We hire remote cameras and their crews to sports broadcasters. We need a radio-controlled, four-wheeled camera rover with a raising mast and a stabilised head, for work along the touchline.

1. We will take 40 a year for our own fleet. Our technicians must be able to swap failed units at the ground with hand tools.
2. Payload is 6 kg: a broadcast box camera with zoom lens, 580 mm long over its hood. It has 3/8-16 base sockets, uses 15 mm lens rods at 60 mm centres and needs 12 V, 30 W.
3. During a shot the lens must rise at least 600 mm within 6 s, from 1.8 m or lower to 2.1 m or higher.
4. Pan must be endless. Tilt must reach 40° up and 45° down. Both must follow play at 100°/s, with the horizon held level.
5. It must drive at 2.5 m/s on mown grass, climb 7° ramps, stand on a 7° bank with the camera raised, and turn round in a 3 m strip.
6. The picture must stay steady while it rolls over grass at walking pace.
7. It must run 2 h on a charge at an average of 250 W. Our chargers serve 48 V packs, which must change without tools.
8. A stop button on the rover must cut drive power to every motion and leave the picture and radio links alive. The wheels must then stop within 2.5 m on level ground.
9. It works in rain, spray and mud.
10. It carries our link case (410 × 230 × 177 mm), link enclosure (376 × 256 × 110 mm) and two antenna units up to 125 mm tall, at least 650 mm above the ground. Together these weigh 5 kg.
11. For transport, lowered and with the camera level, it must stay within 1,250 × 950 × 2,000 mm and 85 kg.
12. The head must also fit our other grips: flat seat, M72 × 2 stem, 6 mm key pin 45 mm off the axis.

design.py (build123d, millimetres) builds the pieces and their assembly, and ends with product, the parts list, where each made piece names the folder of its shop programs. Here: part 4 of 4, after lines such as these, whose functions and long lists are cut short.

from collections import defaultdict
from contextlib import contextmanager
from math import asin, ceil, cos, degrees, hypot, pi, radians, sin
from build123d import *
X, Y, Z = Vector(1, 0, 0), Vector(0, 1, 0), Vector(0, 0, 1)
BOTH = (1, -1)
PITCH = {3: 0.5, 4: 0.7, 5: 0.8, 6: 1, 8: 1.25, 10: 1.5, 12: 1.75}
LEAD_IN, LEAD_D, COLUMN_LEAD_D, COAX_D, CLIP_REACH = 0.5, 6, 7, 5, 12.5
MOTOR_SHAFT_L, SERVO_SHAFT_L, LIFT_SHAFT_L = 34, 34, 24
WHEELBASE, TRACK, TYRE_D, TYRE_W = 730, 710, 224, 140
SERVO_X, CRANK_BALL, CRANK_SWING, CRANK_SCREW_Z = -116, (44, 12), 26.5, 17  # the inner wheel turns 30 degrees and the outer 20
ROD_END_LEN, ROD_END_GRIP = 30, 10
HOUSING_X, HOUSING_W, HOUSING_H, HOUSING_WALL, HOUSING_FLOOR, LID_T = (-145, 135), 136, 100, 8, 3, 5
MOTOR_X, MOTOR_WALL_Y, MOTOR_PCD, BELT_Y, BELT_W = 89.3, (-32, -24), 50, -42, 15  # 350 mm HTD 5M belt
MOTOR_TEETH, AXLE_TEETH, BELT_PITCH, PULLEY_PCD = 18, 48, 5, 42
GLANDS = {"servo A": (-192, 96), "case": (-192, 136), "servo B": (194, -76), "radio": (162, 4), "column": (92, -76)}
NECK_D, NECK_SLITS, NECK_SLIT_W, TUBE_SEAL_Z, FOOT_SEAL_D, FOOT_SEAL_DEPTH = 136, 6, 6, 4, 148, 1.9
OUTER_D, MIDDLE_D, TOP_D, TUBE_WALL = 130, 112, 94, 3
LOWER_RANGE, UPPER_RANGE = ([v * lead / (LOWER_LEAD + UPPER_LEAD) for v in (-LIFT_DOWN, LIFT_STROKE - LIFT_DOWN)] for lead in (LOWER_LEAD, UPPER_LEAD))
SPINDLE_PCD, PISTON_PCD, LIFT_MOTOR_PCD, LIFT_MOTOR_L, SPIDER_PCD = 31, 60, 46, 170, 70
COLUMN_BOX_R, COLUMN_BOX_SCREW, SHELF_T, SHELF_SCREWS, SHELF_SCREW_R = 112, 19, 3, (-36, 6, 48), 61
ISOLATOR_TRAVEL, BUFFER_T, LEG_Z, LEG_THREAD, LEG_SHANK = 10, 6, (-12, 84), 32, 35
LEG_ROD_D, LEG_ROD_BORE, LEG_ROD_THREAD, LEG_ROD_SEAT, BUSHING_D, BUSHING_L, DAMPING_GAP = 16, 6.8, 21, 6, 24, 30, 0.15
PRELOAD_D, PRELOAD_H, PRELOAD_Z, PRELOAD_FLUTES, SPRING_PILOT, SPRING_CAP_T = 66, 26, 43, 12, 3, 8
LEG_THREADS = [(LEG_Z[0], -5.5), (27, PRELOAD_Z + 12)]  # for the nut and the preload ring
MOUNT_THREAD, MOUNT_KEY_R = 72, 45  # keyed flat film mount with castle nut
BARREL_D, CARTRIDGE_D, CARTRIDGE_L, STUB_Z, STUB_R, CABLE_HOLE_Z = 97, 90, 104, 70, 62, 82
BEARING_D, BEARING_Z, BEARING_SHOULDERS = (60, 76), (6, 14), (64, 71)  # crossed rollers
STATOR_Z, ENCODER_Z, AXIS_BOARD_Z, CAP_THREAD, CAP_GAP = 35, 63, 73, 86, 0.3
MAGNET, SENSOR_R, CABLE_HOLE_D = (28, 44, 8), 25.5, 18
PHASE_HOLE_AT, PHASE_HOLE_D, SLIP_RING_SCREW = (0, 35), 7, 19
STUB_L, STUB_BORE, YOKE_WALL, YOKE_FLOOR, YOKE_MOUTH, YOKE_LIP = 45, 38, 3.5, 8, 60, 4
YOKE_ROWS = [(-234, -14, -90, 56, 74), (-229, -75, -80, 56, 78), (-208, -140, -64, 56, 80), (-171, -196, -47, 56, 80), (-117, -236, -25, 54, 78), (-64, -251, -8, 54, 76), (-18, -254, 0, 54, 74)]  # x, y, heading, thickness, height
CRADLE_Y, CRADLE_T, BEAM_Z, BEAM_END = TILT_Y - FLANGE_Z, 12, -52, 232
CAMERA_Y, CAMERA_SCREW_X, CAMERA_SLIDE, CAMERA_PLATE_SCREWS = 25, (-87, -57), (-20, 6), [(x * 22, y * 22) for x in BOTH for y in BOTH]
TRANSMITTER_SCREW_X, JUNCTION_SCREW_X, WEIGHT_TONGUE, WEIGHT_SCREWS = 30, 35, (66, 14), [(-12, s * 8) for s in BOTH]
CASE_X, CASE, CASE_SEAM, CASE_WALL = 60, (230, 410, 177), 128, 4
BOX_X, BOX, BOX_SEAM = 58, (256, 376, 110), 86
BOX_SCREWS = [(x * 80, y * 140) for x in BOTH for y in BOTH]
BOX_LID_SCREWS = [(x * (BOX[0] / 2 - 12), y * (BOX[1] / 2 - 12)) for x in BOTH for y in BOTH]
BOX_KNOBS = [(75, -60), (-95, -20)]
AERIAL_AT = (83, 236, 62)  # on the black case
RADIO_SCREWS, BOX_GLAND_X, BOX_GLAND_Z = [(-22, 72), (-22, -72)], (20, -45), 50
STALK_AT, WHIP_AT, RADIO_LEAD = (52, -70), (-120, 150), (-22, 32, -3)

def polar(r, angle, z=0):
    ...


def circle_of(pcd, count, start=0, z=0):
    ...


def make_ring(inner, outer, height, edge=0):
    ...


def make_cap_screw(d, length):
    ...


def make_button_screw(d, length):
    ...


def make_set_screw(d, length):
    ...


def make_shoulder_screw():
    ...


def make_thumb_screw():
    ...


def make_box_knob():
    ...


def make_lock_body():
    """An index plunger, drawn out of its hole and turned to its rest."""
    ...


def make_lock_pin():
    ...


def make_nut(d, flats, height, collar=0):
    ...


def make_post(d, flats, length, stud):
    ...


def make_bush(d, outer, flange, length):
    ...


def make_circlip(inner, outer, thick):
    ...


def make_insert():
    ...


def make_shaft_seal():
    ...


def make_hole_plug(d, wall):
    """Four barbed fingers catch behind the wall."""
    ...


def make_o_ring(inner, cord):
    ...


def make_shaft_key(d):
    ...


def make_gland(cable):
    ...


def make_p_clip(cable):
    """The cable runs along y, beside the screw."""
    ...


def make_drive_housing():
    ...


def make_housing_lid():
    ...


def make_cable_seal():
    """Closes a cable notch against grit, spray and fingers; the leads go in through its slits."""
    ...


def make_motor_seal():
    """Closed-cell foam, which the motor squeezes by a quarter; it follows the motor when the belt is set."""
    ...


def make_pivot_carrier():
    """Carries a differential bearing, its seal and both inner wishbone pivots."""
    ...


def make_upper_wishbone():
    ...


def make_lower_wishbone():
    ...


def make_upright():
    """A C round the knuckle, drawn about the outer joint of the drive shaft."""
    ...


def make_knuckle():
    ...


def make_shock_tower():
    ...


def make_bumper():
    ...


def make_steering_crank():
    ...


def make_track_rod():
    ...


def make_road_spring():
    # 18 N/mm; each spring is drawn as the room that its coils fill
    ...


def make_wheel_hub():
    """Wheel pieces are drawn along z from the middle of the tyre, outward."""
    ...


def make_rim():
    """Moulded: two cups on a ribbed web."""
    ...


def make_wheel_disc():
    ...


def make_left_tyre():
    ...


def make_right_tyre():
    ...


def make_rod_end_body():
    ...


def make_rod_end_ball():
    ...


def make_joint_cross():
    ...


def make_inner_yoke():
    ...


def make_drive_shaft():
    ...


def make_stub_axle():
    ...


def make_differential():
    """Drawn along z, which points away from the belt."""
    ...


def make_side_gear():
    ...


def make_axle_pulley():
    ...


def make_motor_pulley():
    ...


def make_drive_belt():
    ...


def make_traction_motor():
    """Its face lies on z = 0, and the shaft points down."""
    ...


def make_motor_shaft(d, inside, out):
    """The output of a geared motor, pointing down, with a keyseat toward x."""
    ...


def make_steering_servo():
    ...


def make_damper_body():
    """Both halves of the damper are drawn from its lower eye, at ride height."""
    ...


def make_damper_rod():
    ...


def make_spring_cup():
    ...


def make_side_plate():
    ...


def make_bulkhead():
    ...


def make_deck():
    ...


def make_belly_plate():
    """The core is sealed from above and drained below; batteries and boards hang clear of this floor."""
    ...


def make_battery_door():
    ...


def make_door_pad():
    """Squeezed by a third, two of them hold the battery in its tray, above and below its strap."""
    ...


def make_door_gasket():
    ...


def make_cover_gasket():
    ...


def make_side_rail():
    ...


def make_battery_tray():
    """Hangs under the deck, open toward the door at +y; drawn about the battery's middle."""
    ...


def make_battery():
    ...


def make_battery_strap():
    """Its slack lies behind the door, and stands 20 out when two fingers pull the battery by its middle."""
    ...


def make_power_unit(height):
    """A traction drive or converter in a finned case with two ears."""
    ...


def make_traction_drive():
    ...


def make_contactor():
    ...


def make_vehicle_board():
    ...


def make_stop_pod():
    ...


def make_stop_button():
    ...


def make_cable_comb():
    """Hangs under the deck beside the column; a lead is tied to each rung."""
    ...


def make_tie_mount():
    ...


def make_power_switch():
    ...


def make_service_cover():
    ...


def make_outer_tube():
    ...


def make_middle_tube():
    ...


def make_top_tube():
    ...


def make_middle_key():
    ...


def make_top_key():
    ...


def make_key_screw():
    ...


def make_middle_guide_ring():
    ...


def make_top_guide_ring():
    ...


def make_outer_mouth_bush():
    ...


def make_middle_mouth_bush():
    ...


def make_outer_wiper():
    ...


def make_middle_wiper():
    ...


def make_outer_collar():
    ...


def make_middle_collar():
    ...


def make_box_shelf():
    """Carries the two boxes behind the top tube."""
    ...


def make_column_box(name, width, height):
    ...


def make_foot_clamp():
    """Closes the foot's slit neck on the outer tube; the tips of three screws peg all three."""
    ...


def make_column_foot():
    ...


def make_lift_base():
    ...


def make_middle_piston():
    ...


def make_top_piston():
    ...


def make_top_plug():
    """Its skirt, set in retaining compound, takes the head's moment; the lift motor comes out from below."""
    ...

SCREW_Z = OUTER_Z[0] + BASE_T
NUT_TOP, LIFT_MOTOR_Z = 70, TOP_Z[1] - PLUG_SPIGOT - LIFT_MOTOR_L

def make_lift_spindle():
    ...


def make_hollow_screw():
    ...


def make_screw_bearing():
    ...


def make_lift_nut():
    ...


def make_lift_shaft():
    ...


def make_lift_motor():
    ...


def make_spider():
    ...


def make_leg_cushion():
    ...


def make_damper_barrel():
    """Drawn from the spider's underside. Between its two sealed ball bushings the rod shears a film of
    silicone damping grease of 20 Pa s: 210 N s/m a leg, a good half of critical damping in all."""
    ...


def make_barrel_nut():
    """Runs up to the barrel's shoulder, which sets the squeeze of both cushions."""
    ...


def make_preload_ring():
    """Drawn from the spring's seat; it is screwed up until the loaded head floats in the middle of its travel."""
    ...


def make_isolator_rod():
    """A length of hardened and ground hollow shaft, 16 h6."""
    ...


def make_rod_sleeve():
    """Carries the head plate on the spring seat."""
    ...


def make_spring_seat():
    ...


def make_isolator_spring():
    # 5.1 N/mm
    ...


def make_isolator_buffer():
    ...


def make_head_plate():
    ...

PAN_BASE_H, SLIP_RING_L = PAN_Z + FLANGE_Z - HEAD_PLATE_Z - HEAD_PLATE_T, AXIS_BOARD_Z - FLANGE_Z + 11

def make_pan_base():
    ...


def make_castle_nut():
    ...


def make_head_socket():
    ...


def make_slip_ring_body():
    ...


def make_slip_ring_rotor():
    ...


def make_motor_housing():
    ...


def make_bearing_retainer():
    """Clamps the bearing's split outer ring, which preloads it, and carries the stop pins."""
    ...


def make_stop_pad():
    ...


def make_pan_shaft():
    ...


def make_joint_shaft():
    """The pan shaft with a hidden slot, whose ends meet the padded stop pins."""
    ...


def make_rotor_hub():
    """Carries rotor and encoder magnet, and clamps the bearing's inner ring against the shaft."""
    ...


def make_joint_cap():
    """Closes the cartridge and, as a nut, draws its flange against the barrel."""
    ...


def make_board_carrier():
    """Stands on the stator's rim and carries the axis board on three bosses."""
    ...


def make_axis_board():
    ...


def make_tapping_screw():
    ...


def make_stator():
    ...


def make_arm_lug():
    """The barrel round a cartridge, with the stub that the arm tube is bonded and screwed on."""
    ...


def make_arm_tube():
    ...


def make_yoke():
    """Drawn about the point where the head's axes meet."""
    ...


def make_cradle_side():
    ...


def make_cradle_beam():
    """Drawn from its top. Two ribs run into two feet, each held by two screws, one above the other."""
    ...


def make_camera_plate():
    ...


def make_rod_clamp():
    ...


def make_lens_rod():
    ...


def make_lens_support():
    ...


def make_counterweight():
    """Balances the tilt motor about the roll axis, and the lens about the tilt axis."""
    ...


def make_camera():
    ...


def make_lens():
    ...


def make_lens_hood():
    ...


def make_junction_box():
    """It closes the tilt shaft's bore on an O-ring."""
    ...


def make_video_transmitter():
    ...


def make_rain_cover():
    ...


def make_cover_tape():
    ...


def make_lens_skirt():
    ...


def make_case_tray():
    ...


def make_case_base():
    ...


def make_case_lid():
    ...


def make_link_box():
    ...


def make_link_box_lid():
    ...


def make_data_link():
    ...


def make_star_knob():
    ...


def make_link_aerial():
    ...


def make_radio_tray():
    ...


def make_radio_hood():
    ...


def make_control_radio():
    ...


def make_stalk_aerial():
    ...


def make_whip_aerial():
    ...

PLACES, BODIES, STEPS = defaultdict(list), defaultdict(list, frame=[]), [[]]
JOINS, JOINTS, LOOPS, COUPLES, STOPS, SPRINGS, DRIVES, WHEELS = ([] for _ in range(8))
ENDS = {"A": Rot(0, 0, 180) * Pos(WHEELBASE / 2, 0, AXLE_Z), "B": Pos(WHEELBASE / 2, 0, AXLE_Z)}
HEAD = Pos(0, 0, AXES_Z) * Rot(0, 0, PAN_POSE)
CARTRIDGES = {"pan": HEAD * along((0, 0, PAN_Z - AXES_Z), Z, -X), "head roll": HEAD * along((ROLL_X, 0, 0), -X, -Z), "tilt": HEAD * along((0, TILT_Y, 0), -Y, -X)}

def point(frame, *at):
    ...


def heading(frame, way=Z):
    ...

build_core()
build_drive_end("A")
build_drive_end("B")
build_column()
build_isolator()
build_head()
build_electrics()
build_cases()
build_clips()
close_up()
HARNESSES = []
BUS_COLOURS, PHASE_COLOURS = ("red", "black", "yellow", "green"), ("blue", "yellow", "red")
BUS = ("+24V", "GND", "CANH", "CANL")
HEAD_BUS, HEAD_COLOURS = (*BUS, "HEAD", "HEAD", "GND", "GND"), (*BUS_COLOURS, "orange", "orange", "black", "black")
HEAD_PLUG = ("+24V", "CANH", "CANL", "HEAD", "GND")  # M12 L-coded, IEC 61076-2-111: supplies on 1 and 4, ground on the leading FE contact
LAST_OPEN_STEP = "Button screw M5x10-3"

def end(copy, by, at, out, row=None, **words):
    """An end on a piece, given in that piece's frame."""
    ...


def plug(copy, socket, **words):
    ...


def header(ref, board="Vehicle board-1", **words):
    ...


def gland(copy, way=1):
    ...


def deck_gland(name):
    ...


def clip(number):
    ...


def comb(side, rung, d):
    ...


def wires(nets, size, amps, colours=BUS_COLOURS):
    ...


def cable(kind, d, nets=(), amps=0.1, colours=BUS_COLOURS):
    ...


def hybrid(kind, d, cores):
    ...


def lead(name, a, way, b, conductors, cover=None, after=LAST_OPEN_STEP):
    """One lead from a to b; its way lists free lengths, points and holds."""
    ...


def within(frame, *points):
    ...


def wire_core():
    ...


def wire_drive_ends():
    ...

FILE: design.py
def wire_radios():
    radio, case = (cable("4x0.34 twisted-pair cable", LEAD_D, (rail, *BUS[1:]), 0.5) for rail in ("RADIO", "CASE"))
    thin = cable("coax RG316", 2.5)
    lead("Radio lead", header("J11", fitted_in_place=True), [175, (-82, 20, 118), (-45, 72, 120), comb(1, 2, LEAD_D), 245, (90, 35, 116), (140, 6, 116), deck_gland("radio"), 190, (185, 18, 232), (225, 31, 200), (260, 32, 196)], end("Control radio-1", "lead", RADIO_LEAD, -Z), radio)
    lead("Stalk lead", plug("Control radio-1", "stalk"), [165, *within(ENDS["B"], (-60, -60, 84), (10, -76, 92))], end("Stalk aerial-1", "lead", (0, 0, -14), -Z), thin)
    lead("Whip lead", plug("Control radio-1", "whip"), [135, *within(ENDS["B"], (-100, 102, 74))], end("Whip aerial-1", "lead", (0, 0, -14), -Z), thin)
    lead("Case lead", header("J12", fitted_in_place=True), [215, (-180, 60, 98), (-188, 112, 104), deck_gland("case"), 320, (-205, 136, 400), gland("Cable gland-5", -1), 175, (-375, 120, 455)], plug("Data link-1", "bus"), case)
    lead("Aerial lead", plug("Data link-1", "aerial", fitted_in_place=True), [130, gland("Coax gland-1"), 320, (-443, -250, 420), (-440, -240, 300), (-470, -236, 245)], end("Link aerial-1", "lead", (0, 0, -8), -Z), cable("coax RG58", COAX_D))
    lead("Link lead", plug("Data link-1", "column", fitted_in_place=True), [130, gland("Coax gland-2"), 825, (-335, -255, 440), (-220, -240, 430), (-140, -160, 455), (-120, -40, 500), (-50, 100, 550)], plug("Column amplifier-1", "link"), cable("green coax, flexible", COAX_D, amps=0.3))
    lead("Receiver lead", plug("Column amplifier-1", "receiver"), [175, polar(104, 56, 700)], plug("Column receiver-1", "link"), thin)


def spiral(r, angles, heights, count):
    return [polar(r, *(a + (b - a) * k / (count - 1) for a, b in (angles, heights))) for k in range(count)]

def wire_head():
    top, bus = LIFT_MOTOR_L + 30, wires(HEAD_BUS, "AWG20 silicone", 3.75, HEAD_COLOURS)
    way = [135, (-82, -44, 112), (-50, -76, 96), comb(-1, 0, COLUMN_LEAD_D), 180, (60, -82, 104), deck_gland("column"), 355, clip(1), 960, *spiral(69, (-100, -720), (575, 695), 15), clip(2), 1140, *spiral(64, (-100, -910), (760, 915), 19), clip(3), 130, polar(30, 135, 1010)]
    cores = [["+24V", "1", "1", "red 0.34 mm2", 2.5], ["GND", "2", "2", "black", 7.5], ["CANH", "3", "3", "yellow 0.34 mm2", 0.05], ["CANL", "4", "4", "green 0.34 mm2", 0.05], ["HEAD", "5", "5", "orange", 7.5]]
    lift = [["LIFT", "6", "6", "brown", 4], ["GND", "7", "7", "blue", 4]]
    lead("Column lead", header("J10", fitted_in_place=True), way, end("Lift motor-1", "lead", (0, 4, top), Z), hybrid("4x1.0 + 3x0.34 twisted-pair robot cable", COLUMN_LEAD_D, cores + lift))
    plugged = [[net, core, str(HEAD_PLUG.index(net) + 1), *rest] for net, core, _, *rest in cores]
    lead("Head lead", end("Lift motor-1", "lead", (0, -4, top), Z), [310, polar(30, -100, 1020), polar(100, -110, 1070), polar(140, -122, 1125)], end("Head socket-1", "M12 power 5", (0, 0, 12), Z, X), hybrid("2x1.0 + 3x0.34 twisted-pair robot cable", LEAD_D, plugged))
    gathered = {"wires": [[net, f"a.{HEAD_PLUG.index(net) + 1}", *rest] for net, _, *rest in bus["wires"]]}  # the ways of one net share a solder cup
    lead("Socket lead", end("Head socket-1", "solder", (0, 0, -15), -Z, X, pitch=2.5), [40], end("Slip ring body-1", "lead", (0, 0, -3), -Z), gathered, after="Head socket-1")
    pan, roll, tilt = CARTRIDGES.values()
    boards = [f"Axis board-{k}" for k in (1, 2, 3)]
    to_side = [(28, -8, 104), (36, 0, 84), (52, 0, 78)]
    to_axis = [(10, 7, 105), (0, 0, 80), (0, 0, -15)]
    lead("Slip ring lead", end("Slip ring rotor-1", "lead", (0, 0, SLIP_RING_L), Z), [65, point(pan, 9, 6, 104)], header("J2", boards[0]), bus)
    lead("Arm lead", header("J1", boards[0]), [620, *within(pan, *to_side), *within(HEAD, (-125, 0, -332), (-284, 0, -266), (-350, 0, -107)), *within(roll, *to_side[::-1])], header("J1", boards[1]), bus, "twisted")
    lead("Yoke lead", header("J2", boards[1]), [590, *within(roll, *to_axis), *within(HEAD, *[(x, y, 0) for x, y, *_ in YOKE_ROWS[1:-2]]), *within(tilt, *to_side[::-1])], header("J1", boards[2]), bus, "twisted")
    lead("Cradle lead", header("J2", boards[2], after=LAST_OPEN_STEP), [160, *within(tilt, *to_axis[:2])], plug("Junction box-1", "bus"), wires(BUS, "AWG22 silicone", 2.5), "twisted", "Cap screw M6x16-4")
    for k, frame in enumerate((pan, roll, tilt), 1):
        lead(f"Stator lead {k}", end(f"Joint stator-{k}", "lead", (*PHASE_HOLE_AT, 28.5), Z), [60, *within(frame, (0, 34, 90), (0, 27, 102))], header("J3", boards[k - 1], fitted_in_place=True), wires("UVW", "AWG20 silicone", 2.7, PHASE_COLOURS))
    aside = heading(HEAD, -Y)
    lead("Camera lead", plug("Junction box-1", "camera"), [260, *within(HEAD, (-100, -130, -20), (-118, -75, -76), (-129, -10, -84))], plug("Camera-1", "power", exit=aside), cable("4x0.34 twisted-pair cable", 4.7, ("+12V", *BUS[1:]), 2.5))
    lead("Picture lead", plug("Camera-1", "picture", exit=aside), [130, point(HEAD, -122, -66, -60)], plug("Video transmitter-1", "picture"), cable("coax RG179", 2.5))
    lead("Transmitter lead", plug("Junction box-1", "video"), [120, point(HEAD, 98, -114, -18)], plug("Video transmitter-1", "power"), cable("2x0.34 cable", 4, ("+12V", "GND"), 1.3))


wire_core()
wire_drive_ends()
wire_radios()
wire_head()


# What each piece is

AL, AL_HARD, AL_SHEET, AL_CAST, POM = "aluminium 6061-T6", "aluminium 7075-T6", "aluminium 5052-H32", "aluminium A356", "acetal (POM)"
BLACK, GREY, PALE, CARBON = "#202124 anodised aluminium", "#9b998a anodised aluminium", "#b9bbb6 anodised aluminium", "#232226 paint"
TRACTION_MOTOR = "sensored brushless gear motor 48 V 1 kW, 3:1 planetary gearbox, 4 N m, 10 N m peak, encoder, and a 1.2 N m spring brake on the rotor"
DIFFERENTIAL = "sealed bevel differential gearbox 56 mm, 30 N m"
DRIVE_SHAFT = "double universal-joint drive shaft 18 x 205 with stub axle"
DAMPER = "coil-over oil damper 22 x 143, 8 mm eyes, with bump stop and slotted spring cup"
ROD_END = "female rod end M6 with wide ball, bore 6, 6.8 kN"
STEERING_SERVO = "sealed brushless servo 48 V, 250:1, 15 N m, 22 N m peak, absolute sensor, CAN"
LIFT_SCREW = "telescopic lead screw 20 x 6 left and 32 x 10 right, stroke 700, with thrust bearing and hexagon drive shaft"
LIFT_MOTOR = "servo gear motor 48 V 200 W, 7:1 planetary gearbox, 4 N m, 8 N m peak, with drive, absolute encoder and spring brake; CAN, 24 V and 48 V 10 A loop through"
JOINT_MOTOR = "frameless torque motor 85 x 23, bore 51, 48 V winding of 0.9 N m/A, 2.4 N m, 7 N m peak"
JOINT_BEARING = "crossed roller bearing 60 x 76 x 8 (RA6008), sealed, preloaded, 8.7 kN and 290 N m static"
AXIS_LOCK = "spring index plunger M10 with rest position, pin 5, stroke 5"
SLIP_RING = "capsule slip ring 22 mm, 8 ways, 5 A each"
CAMERA_SET = "broadcast box camera 12 V 30 W with B4 servo zoom lens and hood"
STOP_BUTTON = "compact emergency stop switch, 22 mm hole, 40 mm mushroom, one NC contact, 6 A"
BLACK_CASE_UNIT = "hard equipment case 410 x 230 x 177 with latches and inserts"
PALE_BOX_UNIT = "polycarbonate enclosure 376 x 256 x 110, IP66, with inserts"


def thread(outside, d, start, end, pitch=None):
    return {"male": outside, "d": d, "pitch": pitch or PITCH[d], "from": start, "to": end}


def male(d, start, end, pitch=None):
    return thread(True, d, Z * start, Z * end, pitch)


def female(d, start, end, pitch=None):
    return thread(False, d, Z * start, Z * end, pitch)


def tapped(d, mouths, depth, pitch=None):
    return [thread(False, d, Vector(p), Vector(p) + depth, pitch) for p in mouths]


def made(folder, material, finish, **words):
    return {"folder": folder, "material": material, "finish": finish, **words}


def standard(name):
    return {"bought": name}


def unit(name, material, finish, grams, **words):
    return {"bought": name, "material": material, "finish": finish, "grams": grams, **words}


def copies(name, shape):
    return [at * shape for at in PLACES[name]]


PIECES = {
    "Deck": made("deck", AL, BLACK),
    "Belly plate": made("belly_plate", AL_SHEET, BLACK),
    "Bulkhead": made("bulkhead", AL, BLACK),
    "Side plate": made("side_plate", AL, BLACK),
    "Battery tray": made("battery_tray", "PA12", "black plastic"),
    "Battery door": made("battery_door", AL_SHEET, BLACK),
    "Door pad": made("door_pad", "foam", "black foam"),
    "Door gasket": made("door_gasket", "foam", "black foam"),
    "Cover gasket": made("cover_gasket", "foam", "black foam"),
    "Cable seal": made("cable_seal", "foam", "black foam"),
    "Motor seal": made("motor_seal", "foam", "black foam"),
    "Side rail": made("side_rail", "stainless steel 304", "stainless steel"),
    "Vehicle board": made("vehicle_board", "FR4", "green"),
    "Cable comb": made("cable_comb", "PA12", "black plastic"),
    "Stop pod": made("stop_pod", "PA12", "black plastic"),
    "Service cover": made("service_cover", "PA12", "#d8cfc4 plastic"),
    "Drive housing": made("drive_housing", AL, BLACK),
    "Housing lid": made("housing_lid", AL, BLACK),
    "Pivot carrier": made("pivot_carrier", AL, BLACK),
    "Upper wishbone": made("upper_wishbone", AL_HARD, BLACK),
    "Lower wishbone": made("lower_wishbone", AL_HARD, BLACK),
    "Upright": made("upright", AL_HARD, BLACK),
    "Knuckle": made("knuckle", AL_HARD, BLACK),
    "Shock tower": made("shock_tower", AL, BLACK),
    "Bumper": made("bumper", AL, GREY),
    "Steering crank": made("steering_crank", AL_HARD, BLACK),
    "Track rod": made("track_rod", "stainless steel 304", "stainless steel"),
    "Road spring": made("road_spring", "spring steel", "zinc steel"),
    "Wheel hub": made("wheel_hub", AL_HARD, BLACK),
    "Rim": made("rim", "PA6-GF30", "black plastic"),
    "Wheel disc": made("wheel_disc", AL, PALE, threads=[female(12, 27, 41)]),
    "Outer tube": made("outer_tube", AL, "#55514a anodised aluminium"),
    "Middle tube": made("middle_tube", AL, "#625e52 anodised aluminium"),
    "Top tube": made("top_tube", AL, "#8f8c74 anodised aluminium"),
    "Middle key": made("middle_key", "stainless steel 304", "stainless steel"),
    "Top key": made("top_key", "stainless steel 304", "stainless steel"),
    "Middle guide ring": made("middle_guide_ring", POM, "white plastic"),
    "Top guide ring": made("top_guide_ring", POM, "white plastic"),
    "Outer mouth bush": made("outer_mouth_bush", POM, "white plastic"),
    "Middle mouth bush": made("middle_mouth_bush", POM, "white plastic"),
    "Outer wiper": made("outer_wiper", "felt", "dark grey felt"),
    "Middle wiper": made("middle_wiper", "felt", "dark grey felt"),
    "Outer collar": made("outer_collar", AL, GREY),
    "Middle collar": made("middle_collar", AL, GREY),
    "Box shelf": made("box_shelf", AL_SHEET, GREY),
    "Foot clamp": made("foot_clamp", AL, GREY),
    "Column foot": made("column_foot", AL, "#45423c anodised aluminium"),
    "Lift base": made("lift_base", AL, "aluminium"),
    "Middle piston": made("middle_piston", AL, "aluminium"),
    "Top piston": made("top_piston", AL, "aluminium"),
    "Top plug": made("top_plug", AL, GREY),
    "Spider": made("spider", AL, BLACK),
    "Leg cushion": made("leg_cushion", "rubber CR", "black rubber"),
    "Damper barrel": made("damper_barrel", AL, PALE, threads=[male(LEG_THREAD, *z, 1.5) for z in LEG_THREADS]),
    "Barrel nut": made("barrel_nut", AL, BLACK, threads=[female(LEG_THREAD, 0, 8, 1.5)]),
    "Preload ring": made("preload_ring", AL, "#3aa0dc anodised aluminium", threads=[female(LEG_THREAD, -4, SPRING_PILOT, 1.5)]),
    "Isolator rod": made("isolator_rod", "hardened shaft steel", "ground steel"),
    "Rod sleeve": made("rod_sleeve", AL, BLACK),
    "Spring seat": made("spring_seat", AL, PALE),
    "Isolator spring": made("isolator_spring", "spring steel", "zinc steel"),
    "Isolator buffer": made("isolator_buffer", "rubber CR", "black rubber"),
    "Head plate": made("head_plate", AL, "#4a4b4c anodised aluminium"),
    "Pan base": made("pan_base", AL, BLACK, threads=[male(MOUNT_THREAD, -20, -4, 2)]),
    "Castle nut": made("castle_nut", AL, BLACK, threads=[female(MOUNT_THREAD, 0, 13, 2)]),
    "Motor housing": made("motor_housing", AL, BLACK, threads=[female(CAP_THREAD, CARTRIDGE_L - 11, CARTRIDGE_L - CAP_GAP, 0.75)]),
    "Bearing retainer": made("bearing_retainer", AL, BLACK),
    "Stop pad": made("stop_pad", "rubber CR", "black rubber"),
    "Rotor hub": made("rotor_hub", AL, "aluminium"),
    "Joint shaft": made("joint_shaft", AL, GREY),
    "Pan shaft": made("pan_shaft", AL, BLACK),
    "Joint cap": made("joint_cap", AL, PALE, threads=[male(CAP_THREAD, -10, -2, 0.75)]),
    "Pan cap": made("joint_cap", AL, BLACK, threads=[male(CAP_THREAD, -10, -2, 0.75)]),
    "Board carrier": made("board_carrier", "PA12", "white plastic"),
    "Axis board": made("axis_board", "FR4", "green"),
    "Arm lug": made("arm_lug", AL_CAST, CARBON),
    "Arm tube": made("arm_tube", "aluminium 6061-T4", CARBON),
    "Yoke": made("yoke", AL_CAST, CARBON),
    "Cradle side": made("cradle_side", AL, BLACK),
    "Cradle beam": made("cradle_beam", AL, BLACK),
    "Camera plate": made("camera_plate", AL, BLACK),
    "Rod clamp": made("rod_clamp", AL, BLACK),
    "Lens rod": made("lens_rod", AL, BLACK),
    "Lens support": made("lens_support", "PA12", "black plastic"),
    "Counterweight": made("counterweight", "mild steel S235", "black paint"),
    "Rain cover": made("rain_cover", "fabric", "black fabric"),
    "Lens skirt": made("lens_skirt", "fabric", "black fabric"),
    "Case tray": made("case_tray", AL_SHEET, BLACK),
    "Radio tray": made("radio_tray", AL_SHEET, BLACK),
    "Radio hood": made("radio_hood", "PA12", "#d2d3d4 plastic"),
    "Cap screw M3x6": standard("ISO4762 M3x6"),
    "Cap screw M3x8": standard("ISO4762 M3x8"),
    "Cap screw M3x10": standard("ISO4762 M3x10"),
    "Cap screw M4x12": standard("ISO4762 M4x12"),
    "Cap screw M4x16": standard("ISO4762 M4x16"),
    "Cap screw M5x14": standard("ISO4762 M5x14"),
    "Cap screw M5x16": standard("ISO4762 M5x16"),
    "Cap screw M5x20": standard("ISO4762 M5x20"),
    "Cap screw M5x25": standard("ISO4762 M5x25"),
    "Cap screw M6x16": standard("ISO4762 M6x16"),
    "Cap screw M6x20": standard("ISO4762 M6x20"),
    "Cap screw M6x25": standard("ISO4762 M6x25"),
    "Cap screw M8x16": standard("ISO4762 M8x16"),
    "Cap screw M8x25": standard("ISO4762 M8x25"),
    "Button screw M4x8": standard("ISO7380 M4x8"),
    "Button screw M4x10": standard("ISO7380 M4x10"),
    "Button screw M4x12": standard("ISO7380 M4x12"),
    "Button screw M4x16": standard("ISO7380 M4x16"),
    "Button screw M5x10": standard("ISO7380 M5x10"),
    "Button screw M5x12": standard("ISO7380 M5x12"),
    "Button screw M5x16": standard("ISO7380 M5x16"),
    "Button screw M5x20": standard("ISO7380 M5x20"),
    "Button screw M8x20": standard("ISO7380 M8x20"),
    "Key screw": standard("ISO10642 M3x6"),
    "Set screw M5x6": standard("ISO4026 M5x6"),
    "Set screw M5x8": standard("ISO4026 M5x8"),
    "Set screw M10x10": standard("ISO4026 M10x10"),
    "Board screw": standard("TAPPING 2.9x9.5"),
    "Dowel 8x20": standard("ISO2338 8x20"),
    "Dowel 6x12": standard("ISO2338 6x12"),
    "Dowel 5x12": standard("ISO2338 5x12"),
    "Jam nut": standard("ISO4035 M6"),
    "Wheel nut": standard("ISO7040 M12"),
    "Aerial nut": standard("ISO4035 M12x1"),
    "Insert M4": standard("INSERT M4x8"),
    "Wheel washer": unit("large washer ISO 7093 M12", "steel", "zinc steel", 22),
    "Stop washer": unit("mudguard washer 8.4 x 30 x 1.5", "stainless steel", "stainless steel", 7.7),
    "Case washer": unit("large washer ISO 7093 M5", "steel", "zinc steel", 1.5),
    "Shaft key 3": unit("parallel key DIN 6885 A 3 x 3 x 20", "steel", "bright steel", 1.4),
    "Shaft key 4": unit("parallel key DIN 6885 A 4 x 4 x 20", "steel", "bright steel", 2.4),
    "Tube seal": standard("ORING 130x2"),
    "Foot seal": standard("ORING 148x2.5"),
    "Motor neck seal": standard("ORING 16x2.5"),
    "Pod seal": standard("ORING 48x2"),
    "Junction seal": standard("ORING 26x2"),
    "Shoulder screw": unit("shoulder screw 8 x 12, M6, ISO 7379, 12.9", "steel", "bright steel", 11.9, threads=[male(6, -2.6, -11)]),
    "Thumb screw": unit("knurled thumb screw DIN 464 M5x12", "stainless steel", "stainless steel", 16, threads=[male(5, 0, -12)]),
    "Box knob": unit("knurled knob 18 with M4x10 stud", "PA6", "black plastic", 6, threads=[male(4, 0, -10)]),
    "Lock body": unit(AXIS_LOCK, "stainless steel", "stainless steel", 12, threads=[male(10, 0, -15)]),
    "Lock pin": unit(AXIS_LOCK, "stainless steel", "stainless steel", 32),
    "Camera screw": unit("camera screw 3/8-16 UNC x 3/4", "stainless steel", "stainless steel", 19, threads=[male(9.525, 0, -19, 1.5875)]),
    "Board post": unit("hexagon standoff M3 x 8, male and female, 5.5 across flats", "aluminium", "aluminium", 1.6, threads=[male(3, 0, -6), female(3, 8, 2)]),
    "Tray post": unit("hexagon standoff M5 x 60, male and female, 13 across flats", "aluminium", "aluminium", 23, threads=[male(5, 0, -6), female(5, 60, 48)]),
    "Bumper post": unit("hexagon standoff M5 x 70, male and female, 17 across flats", "aluminium", "aluminium", 46, threads=[male(5, 0, -8), female(5, 70, 58)]),
    "Pivot bush": unit("flanged plain bush 8 x 10 x 10, flange 15, plastic", "plastic", "dark grey plastic", 0.55),
    "Ball bushing": unit("linear ball bushing KH1630, 16 x 24 x 30, sealed at both ends", "bearing steel", "ground steel", 28),
    "Wheel bearing outer ring": standard("BEARING 6002"),
    "Wheel bearing inner ring": standard("BEARING 6002"),
    "Axle bearing outer ring": standard("BEARING 6804"),
    "Axle bearing inner ring": standard("BEARING 6804"),
    "Joint bearing outer ring": unit(JOINT_BEARING, "bearing steel", "ground steel", 53),
    "Joint bearing inner ring": unit(JOINT_BEARING, "bearing steel", "ground steel", 37),
    "Wheel bearing circlip": unit("internal circlip DIN 472 32 x 1.2", "spring steel", "blackened steel", 2.2, flexible=True),
    "Shaft seal": unit("shaft seal 12 x 22 x 7, NBR", "rubber", "black rubber", 4),
    "Belt plug": unit("snap-in hole plug 64, polyethylene", "LDPE", "black plastic", 7),
    "Yoke plug": unit("snap-in hole plug 60, polyethylene", "LDPE", "black plastic", 6),
    "Cable gland": unit("cable gland M16 x 1.5, clamps 4 to 8 mm", "PA6", "grey plastic", 8, threads=[male(16, 0, -8, 1.5)]),
    "Column gland": unit("cable gland M16 x 1.5, clamps 5 to 10 mm", "PA6", "grey plastic", 8, threads=[male(16, 0, -8, 1.5)]),
    "Coax gland": unit("cable gland M16 x 1.5, clamps 3 to 6 mm", "PA6", "grey plastic", 8, threads=[male(16, 0, -8, 1.5)]),
    "Tie mount": unit("self-adhesive cable tie mount 19 x 19", "PA6", "black plastic", 0.8),
    "Lead clip": unit("cushioned loop clamp for a 7 mm lead and an M5 screw", "steel", "zinc steel", 5),
    "Left tyre": unit("chevron tyre 224 x 140 with firm foam insert, left", "rubber", "#3c3d3c rubber", 850),
    "Right tyre": unit("chevron tyre 224 x 140 with firm foam insert, right", "rubber", "#3c3d3c rubber", 850),
    "Traction motor": unit(TRACTION_MOTOR, "aluminium, steel and copper", "aluminium", 1450, threads=tapped(5, circle_of(MOTOR_PCD, 4), Z * 10)),
    "Traction motor shaft": unit(TRACTION_MOTOR, "steel", "bright steel", 38),
    "Motor pulley": unit("timing pulley HTD 5M, 18 teeth, 15 mm belt, bore 10 with keyway", "aluminium", "aluminium", 30, threads=tapped(5, [(12, 0, -12.5)], X * -7)),
    "Axle pulley": unit("timing pulley HTD 5M, 48 teeth, 15 mm belt, bore 24, four screws", "aluminium", "aluminium", 150),
    "Drive belt": unit("timing belt round-tooth 5 mm, 15 wide, endless, 350 long, 70 teeth, polyurethane with carbon cords, for 900 N", "polyurethane rubber", "black rubber", 18, flexible=True),
    "Differential": unit(DIFFERENTIAL, "aluminium case, hardened steel gears", "grey steel", 330, threads=tapped(4, circle_of(PULLEY_PCD, 4, 45, BELT_Y + BELT_W / 2), Z * 11)),
    "Side gear": unit(DIFFERENTIAL, "hardened steel", "bright steel", 105),
    "Inner yoke": unit(DRIVE_SHAFT, "hardened alloy steel", "blackened steel", 55),
    "Joint cross": unit(DRIVE_SHAFT, "hardened alloy steel", "blackened steel", 7),
    "Drive shaft": unit(DRIVE_SHAFT, "hardened alloy steel", "blackened steel", 125),
    "Stub axle": unit(DRIVE_SHAFT, "hardened alloy steel", "blackened steel", 95, threads=[male(12, 56, 88)]),
    "Damper body": unit(DAMPER, "aluminium", "#b5a583 anodised aluminium", 60),
    "Damper rod": unit(DAMPER, "steel", "bright steel", 42),
    "Spring cup": unit(DAMPER, "aluminium", "aluminium", 12),
    "Rod end": unit(ROD_END, "zinc steel", "zinc steel", 19.6, threads=[female(6, -ROD_END_LEN, 12 - ROD_END_LEN)]),
    "Rod end ball": unit(ROD_END, "bearing steel", "chrome", 6.5),
    "Steering servo": unit(STEERING_SERVO, "aluminium and steel", "black anodised aluminium", 420),
    "Steering servo shaft": unit(STEERING_SERVO, "steel", "bright steel", 46),
    "Lift spindle": unit(LIFT_SCREW, "steel", "bright steel", 570, threads=tapped(4, circle_of(SPINDLE_PCD, 3), Z * 6)),
    "Hollow screw": unit(LIFT_SCREW, "steel", "bright steel", 900),
    "Screw bearing": unit(LIFT_SCREW, "steel", "bright steel", 140, threads=tapped(5, circle_of(PISTON_PCD, 3, 0, 17), Z * 6)),
    "Lift nut": unit(LIFT_SCREW, "steel", "bright steel", 130, threads=tapped(5, circle_of(PISTON_PCD, 3, 0, 28), Z * 6)),
    "Lift shaft": unit(LIFT_SCREW, "steel", "bright steel", 350, threads=tapped(5, [(12, 0, LIFT_MOTOR_Z - SCREW_Z - 15)], X * -7)),
    "Lift motor": unit(LIFT_MOTOR, "aluminium, steel and copper", "black paint", 1500, threads=tapped(5, circle_of(LIFT_MOTOR_PCD, 3, 60, LIFT_MOTOR_L), Z * -10)),
    "Lift motor shaft": unit(LIFT_MOTOR, "steel", "bright steel", 32),
    "Joint stator": unit(JOINT_MOTOR, "laminated silicon steel and copper", "copper", 464),
    "Joint rotor": unit(JOINT_MOTOR, "steel ring with neodymium magnets", "nickel", 191),
    "Encoder ring": unit("encoder ring magnet 28 x 44 x 8, N35SH (1.2 T), magnetised across its diameter", "sintered neodymium", "nickel", 54),  # 52 to 92 mT in the sensor's plane
    "Slip ring body": unit(SLIP_RING, "plastic", "black plastic", 30),
    "Slip ring rotor": unit(SLIP_RING, "aluminium", "aluminium", 25),
    "Head socket": unit("sealed M12 power panel plug with square flange, 5 pins, 63 V 16 A", "brass", "nickel", 38),
    "Camera": unit(CAMERA_SET, "magnesium", "black paint", 2400, threads=tapped(9.525, [(x, 0, BEAM_Z + CRADLE_T) for x in CAMERA_SCREW_X], Z * 9, 1.5875)),
    "Lens": unit(CAMERA_SET, "aluminium and glass", "black paint", 1550),
    "Lens hood": unit(CAMERA_SET, "rubber", "black rubber", 150),
    "Cover tape": unit("self-adhesive hook-and-loop pad on foam, 36 x 50", "foam", "black foam", 3),
    "Junction box": unit("sealed cradle inertial unit with 24 V to 12 V camera supply, CAN with terminator, M8 sockets", "aluminium", "black paint", 110),
    "Video transmitter": unit("weatherproof wireless video transmitter with aerials, 12 V 15 W", "aluminium", "black paint", 520, threads=tapped(4, [(s * TRANSMITTER_SCREW_X, 0, 0) for s in BOTH], Z * 9)),
    "Battery": unit("lithium-ion battery 48 V 7.5 Ah 360 Wh, with protection for parallel use, fuse, thermistor and XT60 socket", "lithium cells", "black plastic", 2100),
    "Battery strap": unit("self-adhesive webbing pull handle 20 x 160", "webbing", "black fabric", 4),
    "Traction drive": unit("brushless motor drive 48 V 30 A, 60 A peak, CAN, inrush limiter, encoder input and brake output", "aluminium", "aluminium", 170),
    "Converter": unit("DC/DC converter 48 V to 24 V, 300 W", "aluminium", "aluminium", 180),
    "Contactor": unit("sealed DC contactor 100 V 50 A, coil 48 V 3 W", "plastic and copper", "black plastic", 130),
    "Power switch": unit("sealed latching push switch M16, 48 V 6 A", "stainless steel", "stainless steel", 18, threads=[male(16, 0, -16, 1.5)]),
    "Stop button": unit(STOP_BUTTON, "plastic", "#d8202a plastic", 56, threads=[male(22, -0.5, -13, 1.5)]),
    "Stop button nut": unit(STOP_BUTTON, "plastic", "black plastic", 4, threads=[female(22, 0, 6, 1.5)]),
    "Column amplifier": unit("data link radio head with panel aerial, powered over its coax", "aluminium", "#55565a paint", 260, threads=tapped(4, [(0, s * COLUMN_BOX_SCREW, 0) for s in BOTH], Z * 10)),
    "Column receiver": unit("data link diversity panel aerial", "ASA", "#b9b2a0 plastic", 140, threads=tapped(4, [(0, s * COLUMN_BOX_SCREW, 0) for s in BOTH], Z * 10)),
    "Case base": unit(BLACK_CASE_UNIT, "PP", "black plastic", 1250, threads=tapped(5, [(AERIAL_AT[0] - 24, CASE[1] / 2 + 8, AERIAL_AT[2] + z) for z in (7, 23)], Y * -10)),
    "Case lid": unit(BLACK_CASE_UNIT, "PP", "black plastic", 720, threads=tapped(5, [(x + BOX_X - CASE_X, y, CASE[2]) for x, y in BOX_SCREWS], Z * -10)),
    "Link box": unit(PALE_BOX_UNIT, "PC", "#cfd2cf plastic", 620, threads=tapped(16, [(x, BOX[1] / 2, BOX_GLAND_Z) for x in BOX_GLAND_X], Y * -3, 1.5) + tapped(16, [(-BOX[0] / 2, -GLANDS["case"][1], BOX_GLAND_Z)], X * 3, 1.5) + tapped(4, [(x, y, BOX_SEAM) for x, y in BOX_LID_SCREWS], Z * -12)),
    "Link box lid": unit(PALE_BOX_UNIT, "PC", "#c3c7cf plastic", 400, threads=tapped(6, [(x, y, BOX[2]) for x, y in BOX_KNOBS], Z * -12)),
    "Data link": unit("camera data link modem on its mounting plate, 24 V 12 W", "aluminium", "aluminium", 700),
    "Star knob": unit("star knob 54 with M6 stud", "PA6", "black plastic", 30, threads=[male(6, 0, -10)]),
    "Link aerial": unit("collinear aerial with down-converter and bracket, 50 ohm", "glass fibre", "#dcdcd6 plastic", 320),
    "Control radio": unit("control radio modem 24 V 8 W, CAN, two aerial sockets", "aluminium", "aluminium", 480, threads=tapped(4, [(x, y, 0) for x, y in RADIO_SCREWS], Z * 10)),
    "Stalk aerial": unit("stalk aerial 300 long, 50 ohm, on a flexible foot with M12 stud", "glass fibre", "black plastic", 130, threads=[male(12, 0, -14, 1)]),
    "Whip aerial": unit("top-loaded whip aerial 150 long, 50 ohm, on a flexible foot with M12 stud", "glass fibre", "black plastic", 50, threads=[male(12, 0, -14, 1)]),
}

if __name__ == "__main__":
    assembly = Compound(children=[
        *copies("Deck", make_deck()),  # Deck
        *copies("Belly plate", make_belly_plate()),  # Belly plate
        *copies("Bulkhead", make_bulkhead()),  # Bulkhead
        *copies("Side plate", make_side_plate()),  # Side plate
        *copies("Battery tray", make_battery_tray()),  # Battery tray
        *copies("Battery door", make_battery_door()),  # Battery door
        *copies("Door pad", make_door_pad()),  # Door pad
        *copies("Door gasket", make_door_gasket()),  # Door gasket
        *copies("Cover gasket", make_cover_gasket()),  # Cover gasket
        *copies("Cable seal", make_cable_seal()),  # Cable seal
        *copies("Motor seal", make_motor_seal()),  # Motor seal
        *copies("Side rail", make_side_rail()),  # Side rail
        *copies("Vehicle board", make_vehicle_board()),  # Vehicle board
        *copies("Cable comb", make_cable_comb()),  # Cable comb
        *copies("Stop pod", make_stop_pod()),  # Stop pod
        *copies("Service cover", make_service_cover()),  # Service cover
        *copies("Drive housing", make_drive_housing()),  # Drive housing
        *copies("Housing lid", make_housing_lid()),  # Housing lid
        *copies("Pivot carrier", make_pivot_carrier()),  # Pivot carrier
        *copies("Upper wishbone", make_upper_wishbone()),  # Upper wishbone
        *copies("Lower wishbone", make_lower_wishbone()),  # Lower wishbone
        *copies("Upright", make_upright()),  # Upright
        *copies("Knuckle", make_knuckle()),  # Knuckle
        *copies("Shock tower", make_shock_tower()),  # Shock tower
        *copies("Bumper", make_bumper()),  # Bumper
        *copies("Steering crank", make_steering_crank()),  # Steering crank
        *copies("Track rod", make_track_rod()),  # Track rod
        *copies("Road spring", make_road_spring()),  # Road spring
        *copies("Wheel hub", make_wheel_hub()),  # Wheel hub
        *copies("Rim", make_rim()),  # Rim
        *copies("Wheel disc", make_wheel_disc()),  # Wheel disc
        *copies("Outer tube", make_outer_tube()),  # Outer tube
        *copies("Middle tube", make_middle_tube()),  # Middle tube
        *copies("Top tube", make_top_tube()),  # Top tube
        *copies("Middle key", make_middle_key()),  # Middle key
        *copies("Top key", make_top_key()),  # Top key
        *copies("Middle guide ring", make_middle_guide_ring()),  # Middle guide ring
        *copies("Top guide ring", make_top_guide_ring()),  # Top guide ring
        *copies("Outer mouth bush", make_outer_mouth_bush()),  # Outer mouth bush
        *copies("Middle mouth bush", make_middle_mouth_bush()),  # Middle mouth bush
        *copies("Outer wiper", make_outer_wiper()),  # Outer wiper
        *copies("Middle wiper", make_middle_wiper()),  # Middle wiper
        *copies("Outer collar", make_outer_collar()),  # Outer collar
        *copies("Middle collar", make_middle_collar()),  # Middle collar
        *copies("Box shelf", make_box_shelf()),  # Box shelf
        *copies("Foot clamp", make_foot_clamp()),  # Foot clamp
        *copies("Column foot", make_column_foot()),  # Column foot
        *copies("Lift base", make_lift_base()),  # Lift base
        *copies("Middle piston", make_middle_piston()),  # Middle piston
        *copies("Top piston", make_top_piston()),  # Top piston
        *copies("Top plug", make_top_plug()),  # Top plug
        *copies("Spider", make_spider()),  # Spider
        *copies("Leg cushion", make_leg_cushion()),  # Leg cushion
        *copies("Damper barrel", make_damper_barrel()),  # Damper barrel
        *copies("Barrel nut", make_barrel_nut()),  # Barrel nut
        *copies("Preload ring", make_preload_ring()),  # Preload ring
        *copies("Isolator rod", make_isolator_rod()),  # Isolator rod
        *copies("Rod sleeve", make_rod_sleeve()),  # Rod sleeve
        *copies("Spring seat", make_spring_seat()),  # Spring seat
        *copies("Isolator spring", make_isolator_spring()),  # Isolator spring
        *copies("Isolator buffer", make_isolator_buffer()),  # Isolator buffer
        *copies("Head plate", make_head_plate()),  # Head plate
        *copies("Pan base", make_pan_base()),  # Pan base
        *copies("Castle nut", make_castle_nut()),  # Castle nut
        *copies("Motor housing", make_motor_housing()),  # Motor housing
        *copies("Bearing retainer", make_bearing_retainer()),  # Bearing retainer
        *copies("Stop pad", make_stop_pad()),  # Stop pad
        *copies("Rotor hub", make_rotor_hub()),  # Rotor hub
        *copies("Joint shaft", make_joint_shaft()),  # Joint shaft
        *copies("Pan shaft", make_pan_shaft()),  # Pan shaft
        *copies("Joint cap", make_joint_cap()),  # Joint cap
        *copies("Pan cap", make_joint_cap()),  # Pan cap
        *copies("Board carrier", make_board_carrier()),  # Board carrier
        *copies("Axis board", make_axis_board()),  # Axis board
        *copies("Arm lug", make_arm_lug()),  # Arm lug
        *copies("Arm tube", make_arm_tube()),  # Arm tube
        *copies("Yoke", make_yoke()),  # Yoke
        *copies("Cradle side", make_cradle_side()),  # Cradle side
        *copies("Cradle beam", make_cradle_beam()),  # Cradle beam
        *copies("Camera plate", make_camera_plate()),  # Camera plate
        *copies("Rod clamp", make_rod_clamp()),  # Rod clamp
        *copies("Lens rod", make_lens_rod()),  # Lens rod
        *copies("Lens support", make_lens_support()),  # Lens support
        *copies("Counterweight", make_counterweight()),  # Counterweight
        *copies("Rain cover", make_rain_cover()),  # Rain cover
        *copies("Lens skirt", make_lens_skirt()),  # Lens skirt
        *copies("Case tray", make_case_tray()),  # Case tray
        *copies("Radio tray", make_radio_tray()),  # Radio tray
        *copies("Radio hood", make_radio_hood()),  # Radio hood
        *copies("Cap screw M3x6", make_cap_screw(3, 6)),  # Cap screw M3x6
        *copies("Cap screw M3x8", make_cap_screw(3, 8)),  # Cap screw M3x8
        *copies("Cap screw M3x10", make_cap_screw(3, 10)),  # Cap screw M3x10
        *copies("Cap screw M4x12", make_cap_screw(4, 12)),  # Cap screw M4x12
        *copies("Cap screw M4x16", make_cap_screw(4, 16)),  # Cap screw M4x16
        *copies("Cap screw M5x14", make_cap_screw(5, 14)),  # Cap screw M5x14
        *copies("Cap screw M5x16", make_cap_screw(5, 16)),  # Cap screw M5x16
        *copies("Cap screw M5x20", make_cap_screw(5, 20)),  # Cap screw M5x20
        *copies("Cap screw M5x25", make_cap_screw(5, 25)),  # Cap screw M5x25
        *copies("Cap screw M6x16", make_cap_screw(6, 16)),  # Cap screw M6x16
        *copies("Cap screw M6x20", make_cap_screw(6, 20)),  # Cap screw M6x20
        *copies("Cap screw M6x25", make_cap_screw(6, 25)),  # Cap screw M6x25
        *copies("Cap screw M8x16", make_cap_screw(8, 16)),  # Cap screw M8x16
        *copies("Cap screw M8x25", make_cap_screw(8, 25)),  # Cap screw M8x25
        *copies("Button screw M4x8", make_button_screw(4, 8)),  # Button screw M4x8
        *copies("Button screw M4x10", make_button_screw(4, 10)),  # Button screw M4x10
        *copies("Button screw M4x12", make_button_screw(4, 12)),  # Button screw M4x12
        *copies("Button screw M4x16", make_button_screw(4, 16)),  # Button screw M4x16
        *copies("Button screw M5x10", make_button_screw(5, 10)),  # Button screw M5x10
        *copies("Button screw M5x12", make_button_screw(5, 12)),  # Button screw M5x12
        *copies("Button screw M5x16", make_button_screw(5, 16)),  # Button screw M5x16
        *copies("Button screw M5x20", make_button_screw(5, 20)),  # Button screw M5x20
        *copies("Button screw M8x20", make_button_screw(8, 20)),  # Button screw M8x20
        *copies("Key screw", make_key_screw()),  # Key screw
        *copies("Set screw M5x6", make_set_screw(5, 6)),  # Set screw M5x6
        *copies("Set screw M5x8", make_set_screw(5, 8)),  # Set screw M5x8
        *copies("Set screw M10x10", make_set_screw(10, 10)),  # Set screw M10x10
        *copies("Board screw", make_tapping_screw()),  # Board screw
        *copies("Dowel 8x20", make_ring(0, 8, 20, 0.8)),  # Dowel 8x20
        *copies("Dowel 6x12", make_ring(0, 6, 12, 0.6)),  # Dowel 6x12
        *copies("Dowel 5x12", make_ring(0, 5, 12, 0.5)),  # Dowel 5x12
        *copies("Jam nut", make_nut(6, 10, 3.2)),  # Jam nut
        *copies("Wheel nut", make_nut(12, 18, 10.8, 3.6)),  # Wheel nut
        *copies("Aerial nut", make_nut(12, 18, 6)),  # Aerial nut
        *copies("Insert M4", make_insert()),  # Insert M4
        *copies("Wheel washer", make_ring(13, 37, 3)),  # Wheel washer
        *copies("Stop washer", make_ring(8.4, 30, 1.5)),  # Stop washer
        *copies("Case washer", make_ring(5.3, 15, 1.2)),  # Case washer
        *copies("Shaft key 3", make_shaft_key(10)),  # Shaft key 3
        *copies("Shaft key 4", make_shaft_key(12)),  # Shaft key 4
        *copies("Tube seal", make_o_ring(OUTER_D, 2)),  # Tube seal
        *copies("Foot seal", make_o_ring(FOOT_SEAL_D, 2.5)),  # Foot seal
        *copies("Motor neck seal", make_o_ring(16, 2.5)),  # Motor neck seal
        *copies("Pod seal", make_o_ring(48, 2)),  # Pod seal
        *copies("Junction seal", make_o_ring(26, 2)),  # Junction seal
        *copies("Shoulder screw", make_shoulder_screw()),  # Shoulder screw
        *copies("Thumb screw", make_thumb_screw()),  # Thumb screw
        *copies("Box knob", make_box_knob()),  # Box knob
        *copies("Lock body", make_lock_body()),  # Lock body
        *copies("Lock pin", make_lock_pin()),  # Lock pin
        *copies("Camera screw", make_cap_screw(9.525, 19)),  # Camera screw
        *copies("Board post", make_post(3, 5.5, 8, 6)),  # Board post
        *copies("Tray post", make_post(5, 13, 60, 6)),  # Tray post
        *copies("Bumper post", make_post(5, 17, 70, 8)),  # Bumper post
        *copies("Pivot bush", make_bush(8, 10, 15, 10)),  # Pivot bush
        *copies("Ball bushing", make_ring(LEG_ROD_D + 0.03, BUSHING_D, BUSHING_L, 0.3)),  # Ball bushing
        *copies("Wheel bearing outer ring", make_ring(20.5, 32, 9, 0.3)),  # Wheel bearing outer ring
        *copies("Wheel bearing inner ring", make_ring(15, 20.4, 9)),  # Wheel bearing inner ring
        *copies("Axle bearing outer ring", make_ring(23.9, 32, 7, 0.3)),  # Axle bearing outer ring
        *copies("Axle bearing inner ring", make_ring(20, 23.8, 7)),  # Axle bearing inner ring
        *copies("Joint bearing outer ring", make_ring(67.05, BEARING_D[1], 8, 0.3)),  # Joint bearing outer ring
        *copies("Joint bearing inner ring", make_ring(BEARING_D[0], 66.95, 8, 0.3)),  # Joint bearing inner ring
        *copies("Wheel bearing circlip", make_circlip(27.5, 33.7, 1.2)),  # Wheel bearing circlip
        *copies("Shaft seal", make_shaft_seal()),  # Shaft seal
        *copies("Belt plug", make_hole_plug(64, HOUSING_WALL)),  # Belt plug
        *copies("Yoke plug", make_hole_plug(YOKE_MOUTH, YOKE_LIP)),  # Yoke plug
        *copies("Cable gland", make_gland(LEAD_D)),  # Cable gland
        *copies("Column gland", make_gland(COLUMN_LEAD_D)),  # Column gland
        *copies("Coax gland", make_gland(COAX_D)),  # Coax gland
        *copies("Tie mount", make_tie_mount()),  # Tie mount
        *copies("Lead clip", make_p_clip(COLUMN_LEAD_D)),  # Lead clip
        *copies("Left tyre", make_left_tyre()),  # Left tyre
        *copies("Right tyre", make_right_tyre()),  # Right tyre
        *copies("Traction motor", make_traction_motor()),  # Traction motor
        *copies("Traction motor shaft", make_motor_shaft(10, 30, MOTOR_SHAFT_L)),  # Traction motor shaft
        *copies("Motor pulley", make_motor_pulley()),  # Motor pulley
        *copies("Axle pulley", make_axle_pulley()),  # Axle pulley
        *copies("Drive belt", make_drive_belt()),  # Drive belt
        *copies("Differential", make_differential()),  # Differential
        *copies("Side gear", make_side_gear()),  # Side gear
        *copies("Inner yoke", make_inner_yoke()),  # Inner yoke

        *copies("Joint cross", make_joint_cross()),  # Joint cross
        *copies("Drive shaft", make_drive_shaft()),  # Drive shaft
        *copies("Stub axle", make_stub_axle()),  # Stub axle
        *copies("Damper body", make_damper_body()),  # Damper body
        *copies("Damper rod", make_damper_rod()),  # Damper rod
        *copies("Spring cup", make_spring_cup()),  # Spring cup
        *copies("Rod end", make_rod_end_body()),  # Rod end
        *copies("Rod end ball", make_rod_end_ball()),  # Rod end ball
        *copies("Steering servo", make_steering_servo()),  # Steering servo
        *copies("Steering servo shaft", make_motor_shaft(12, 20, SERVO_SHAFT_L)),  # Steering servo shaft
        *copies("Lift spindle", make_lift_spindle()),  # Lift spindle
        *copies("Hollow screw", make_hollow_screw()),  # Hollow screw
        *copies("Screw bearing", make_screw_bearing()),  # Screw bearing
        *copies("Lift nut", make_lift_nut()),  # Lift nut
        *copies("Lift shaft", make_lift_shaft()),  # Lift shaft
        *copies("Lift motor", make_lift_motor()),  # Lift motor
        *copies("Lift motor shaft", make_motor_shaft(10, 30, LIFT_SHAFT_L)),  # Lift motor shaft
        *copies("Joint stator", make_stator()),  # Joint stator
        *copies("Joint rotor", make_ring(51, 61.8, 27)),  # Joint rotor
        *copies("Encoder ring", make_ring(*MAGNET)),  # Encoder ring
        *copies("Slip ring body", make_slip_ring_body()),  # Slip ring body
        *copies("Slip ring rotor", make_slip_ring_rotor()),  # Slip ring rotor
        *copies("Head socket", make_head_socket()),  # Head socket
        *copies("Camera", make_camera()),  # Camera
        *copies("Lens", make_lens()),  # Lens
        *copies("Lens hood", make_lens_hood()),  # Lens hood
        *copies("Cover tape", make_cover_tape()),  # Cover tape
        *copies("Junction box", make_junction_box()),  # Junction box
        *copies("Video transmitter", make_video_transmitter()),  # Video transmitter
        *copies("Battery", make_battery()),  # Battery
        *copies("Battery strap", make_battery_strap()),  # Battery strap
        *copies("Traction drive", make_traction_drive()),  # Traction drive
        *copies("Converter", make_power_unit(26)),  # Converter
        *copies("Contactor", make_contactor()),  # Contactor
        *copies("Power switch", make_power_switch()),  # Power switch
        *copies("Stop button", make_stop_button()),  # Stop button
        *copies("Stop button nut", make_ring(22, 29, 6)),  # Stop button nut
        *copies("Column amplifier", make_column_box("Column amplifier", 58, 122)),  # Column amplifier
        *copies("Column receiver", make_column_box("Column receiver", 54, 118)),  # Column receiver
        *copies("Case base", make_case_base()),  # Case base
        *copies("Case lid", make_case_lid()),  # Case lid
        *copies("Link box", make_link_box()),  # Link box
        *copies("Link box lid", make_link_box_lid()),  # Link box lid
        *copies("Data link", make_data_link()),  # Data link
        *copies("Star knob", make_star_knob()),  # Star knob
        *copies("Link aerial", make_link_aerial()),  # Link aerial
        *copies("Control radio", make_control_radio()),  # Control radio
        *copies("Stalk aerial", make_stalk_aerial()),  # Stalk aerial
        *copies("Whip aerial", make_whip_aerial()),  # Whip aerial
    ])
    product = {
        "name": "Remote camera rover with mast",
        "yearly": 40,
        "pieces": PIECES,
        "bodies": BODIES,
        "joins": JOINS,
        "joints": JOINTS,
        "stops": STOPS,
        "loops": LOOPS,
        "couples": COUPLES,
        "springs": SPRINGS,
        "drives": DRIVES,
        "rolls": {"along": [1, 0, 0], "wheels": WHEELS},
        "tools": [{"on": "Camera plate-1", "at": HEAD.position, "payload_kg": 6}],
        "harnesses": HARNESSES,
        "order": STEPS[0],
        "show": [
            {"move": {"roll": pi * TYRE_D, "pan": -50, "tilt": -12}, "seconds": 2},
            {"move": {"steering A": CRANK_SWING, "steering B": -CRANK_SWING, "lift": UPPER_RANGE[1], "tilt": -30, "head roll": 20}, "seconds": 2.5},
            {"move": {"steering A": 0, "steering B": 0, "pan": 90, "tilt": 20, "head roll": -20}, "seconds": 1.5},
            {"move": {name: 4 for name in BODIES if name.startswith("suspension")}, "seconds": 0.3},
            {"move": {name: 0 for name in BODIES if name.startswith("suspension")}, "seconds": 0.3},
            {"move": {"roll": 0, "lift": 0, "pan": 0, "tilt": 0, "head roll": 0}, "seconds": 2.5},
        ],
        "spec": {"size": [1100, 850, 1815], "grams": 67000, "volts": 48, "watts": 250, "run_hours": 2},
    }
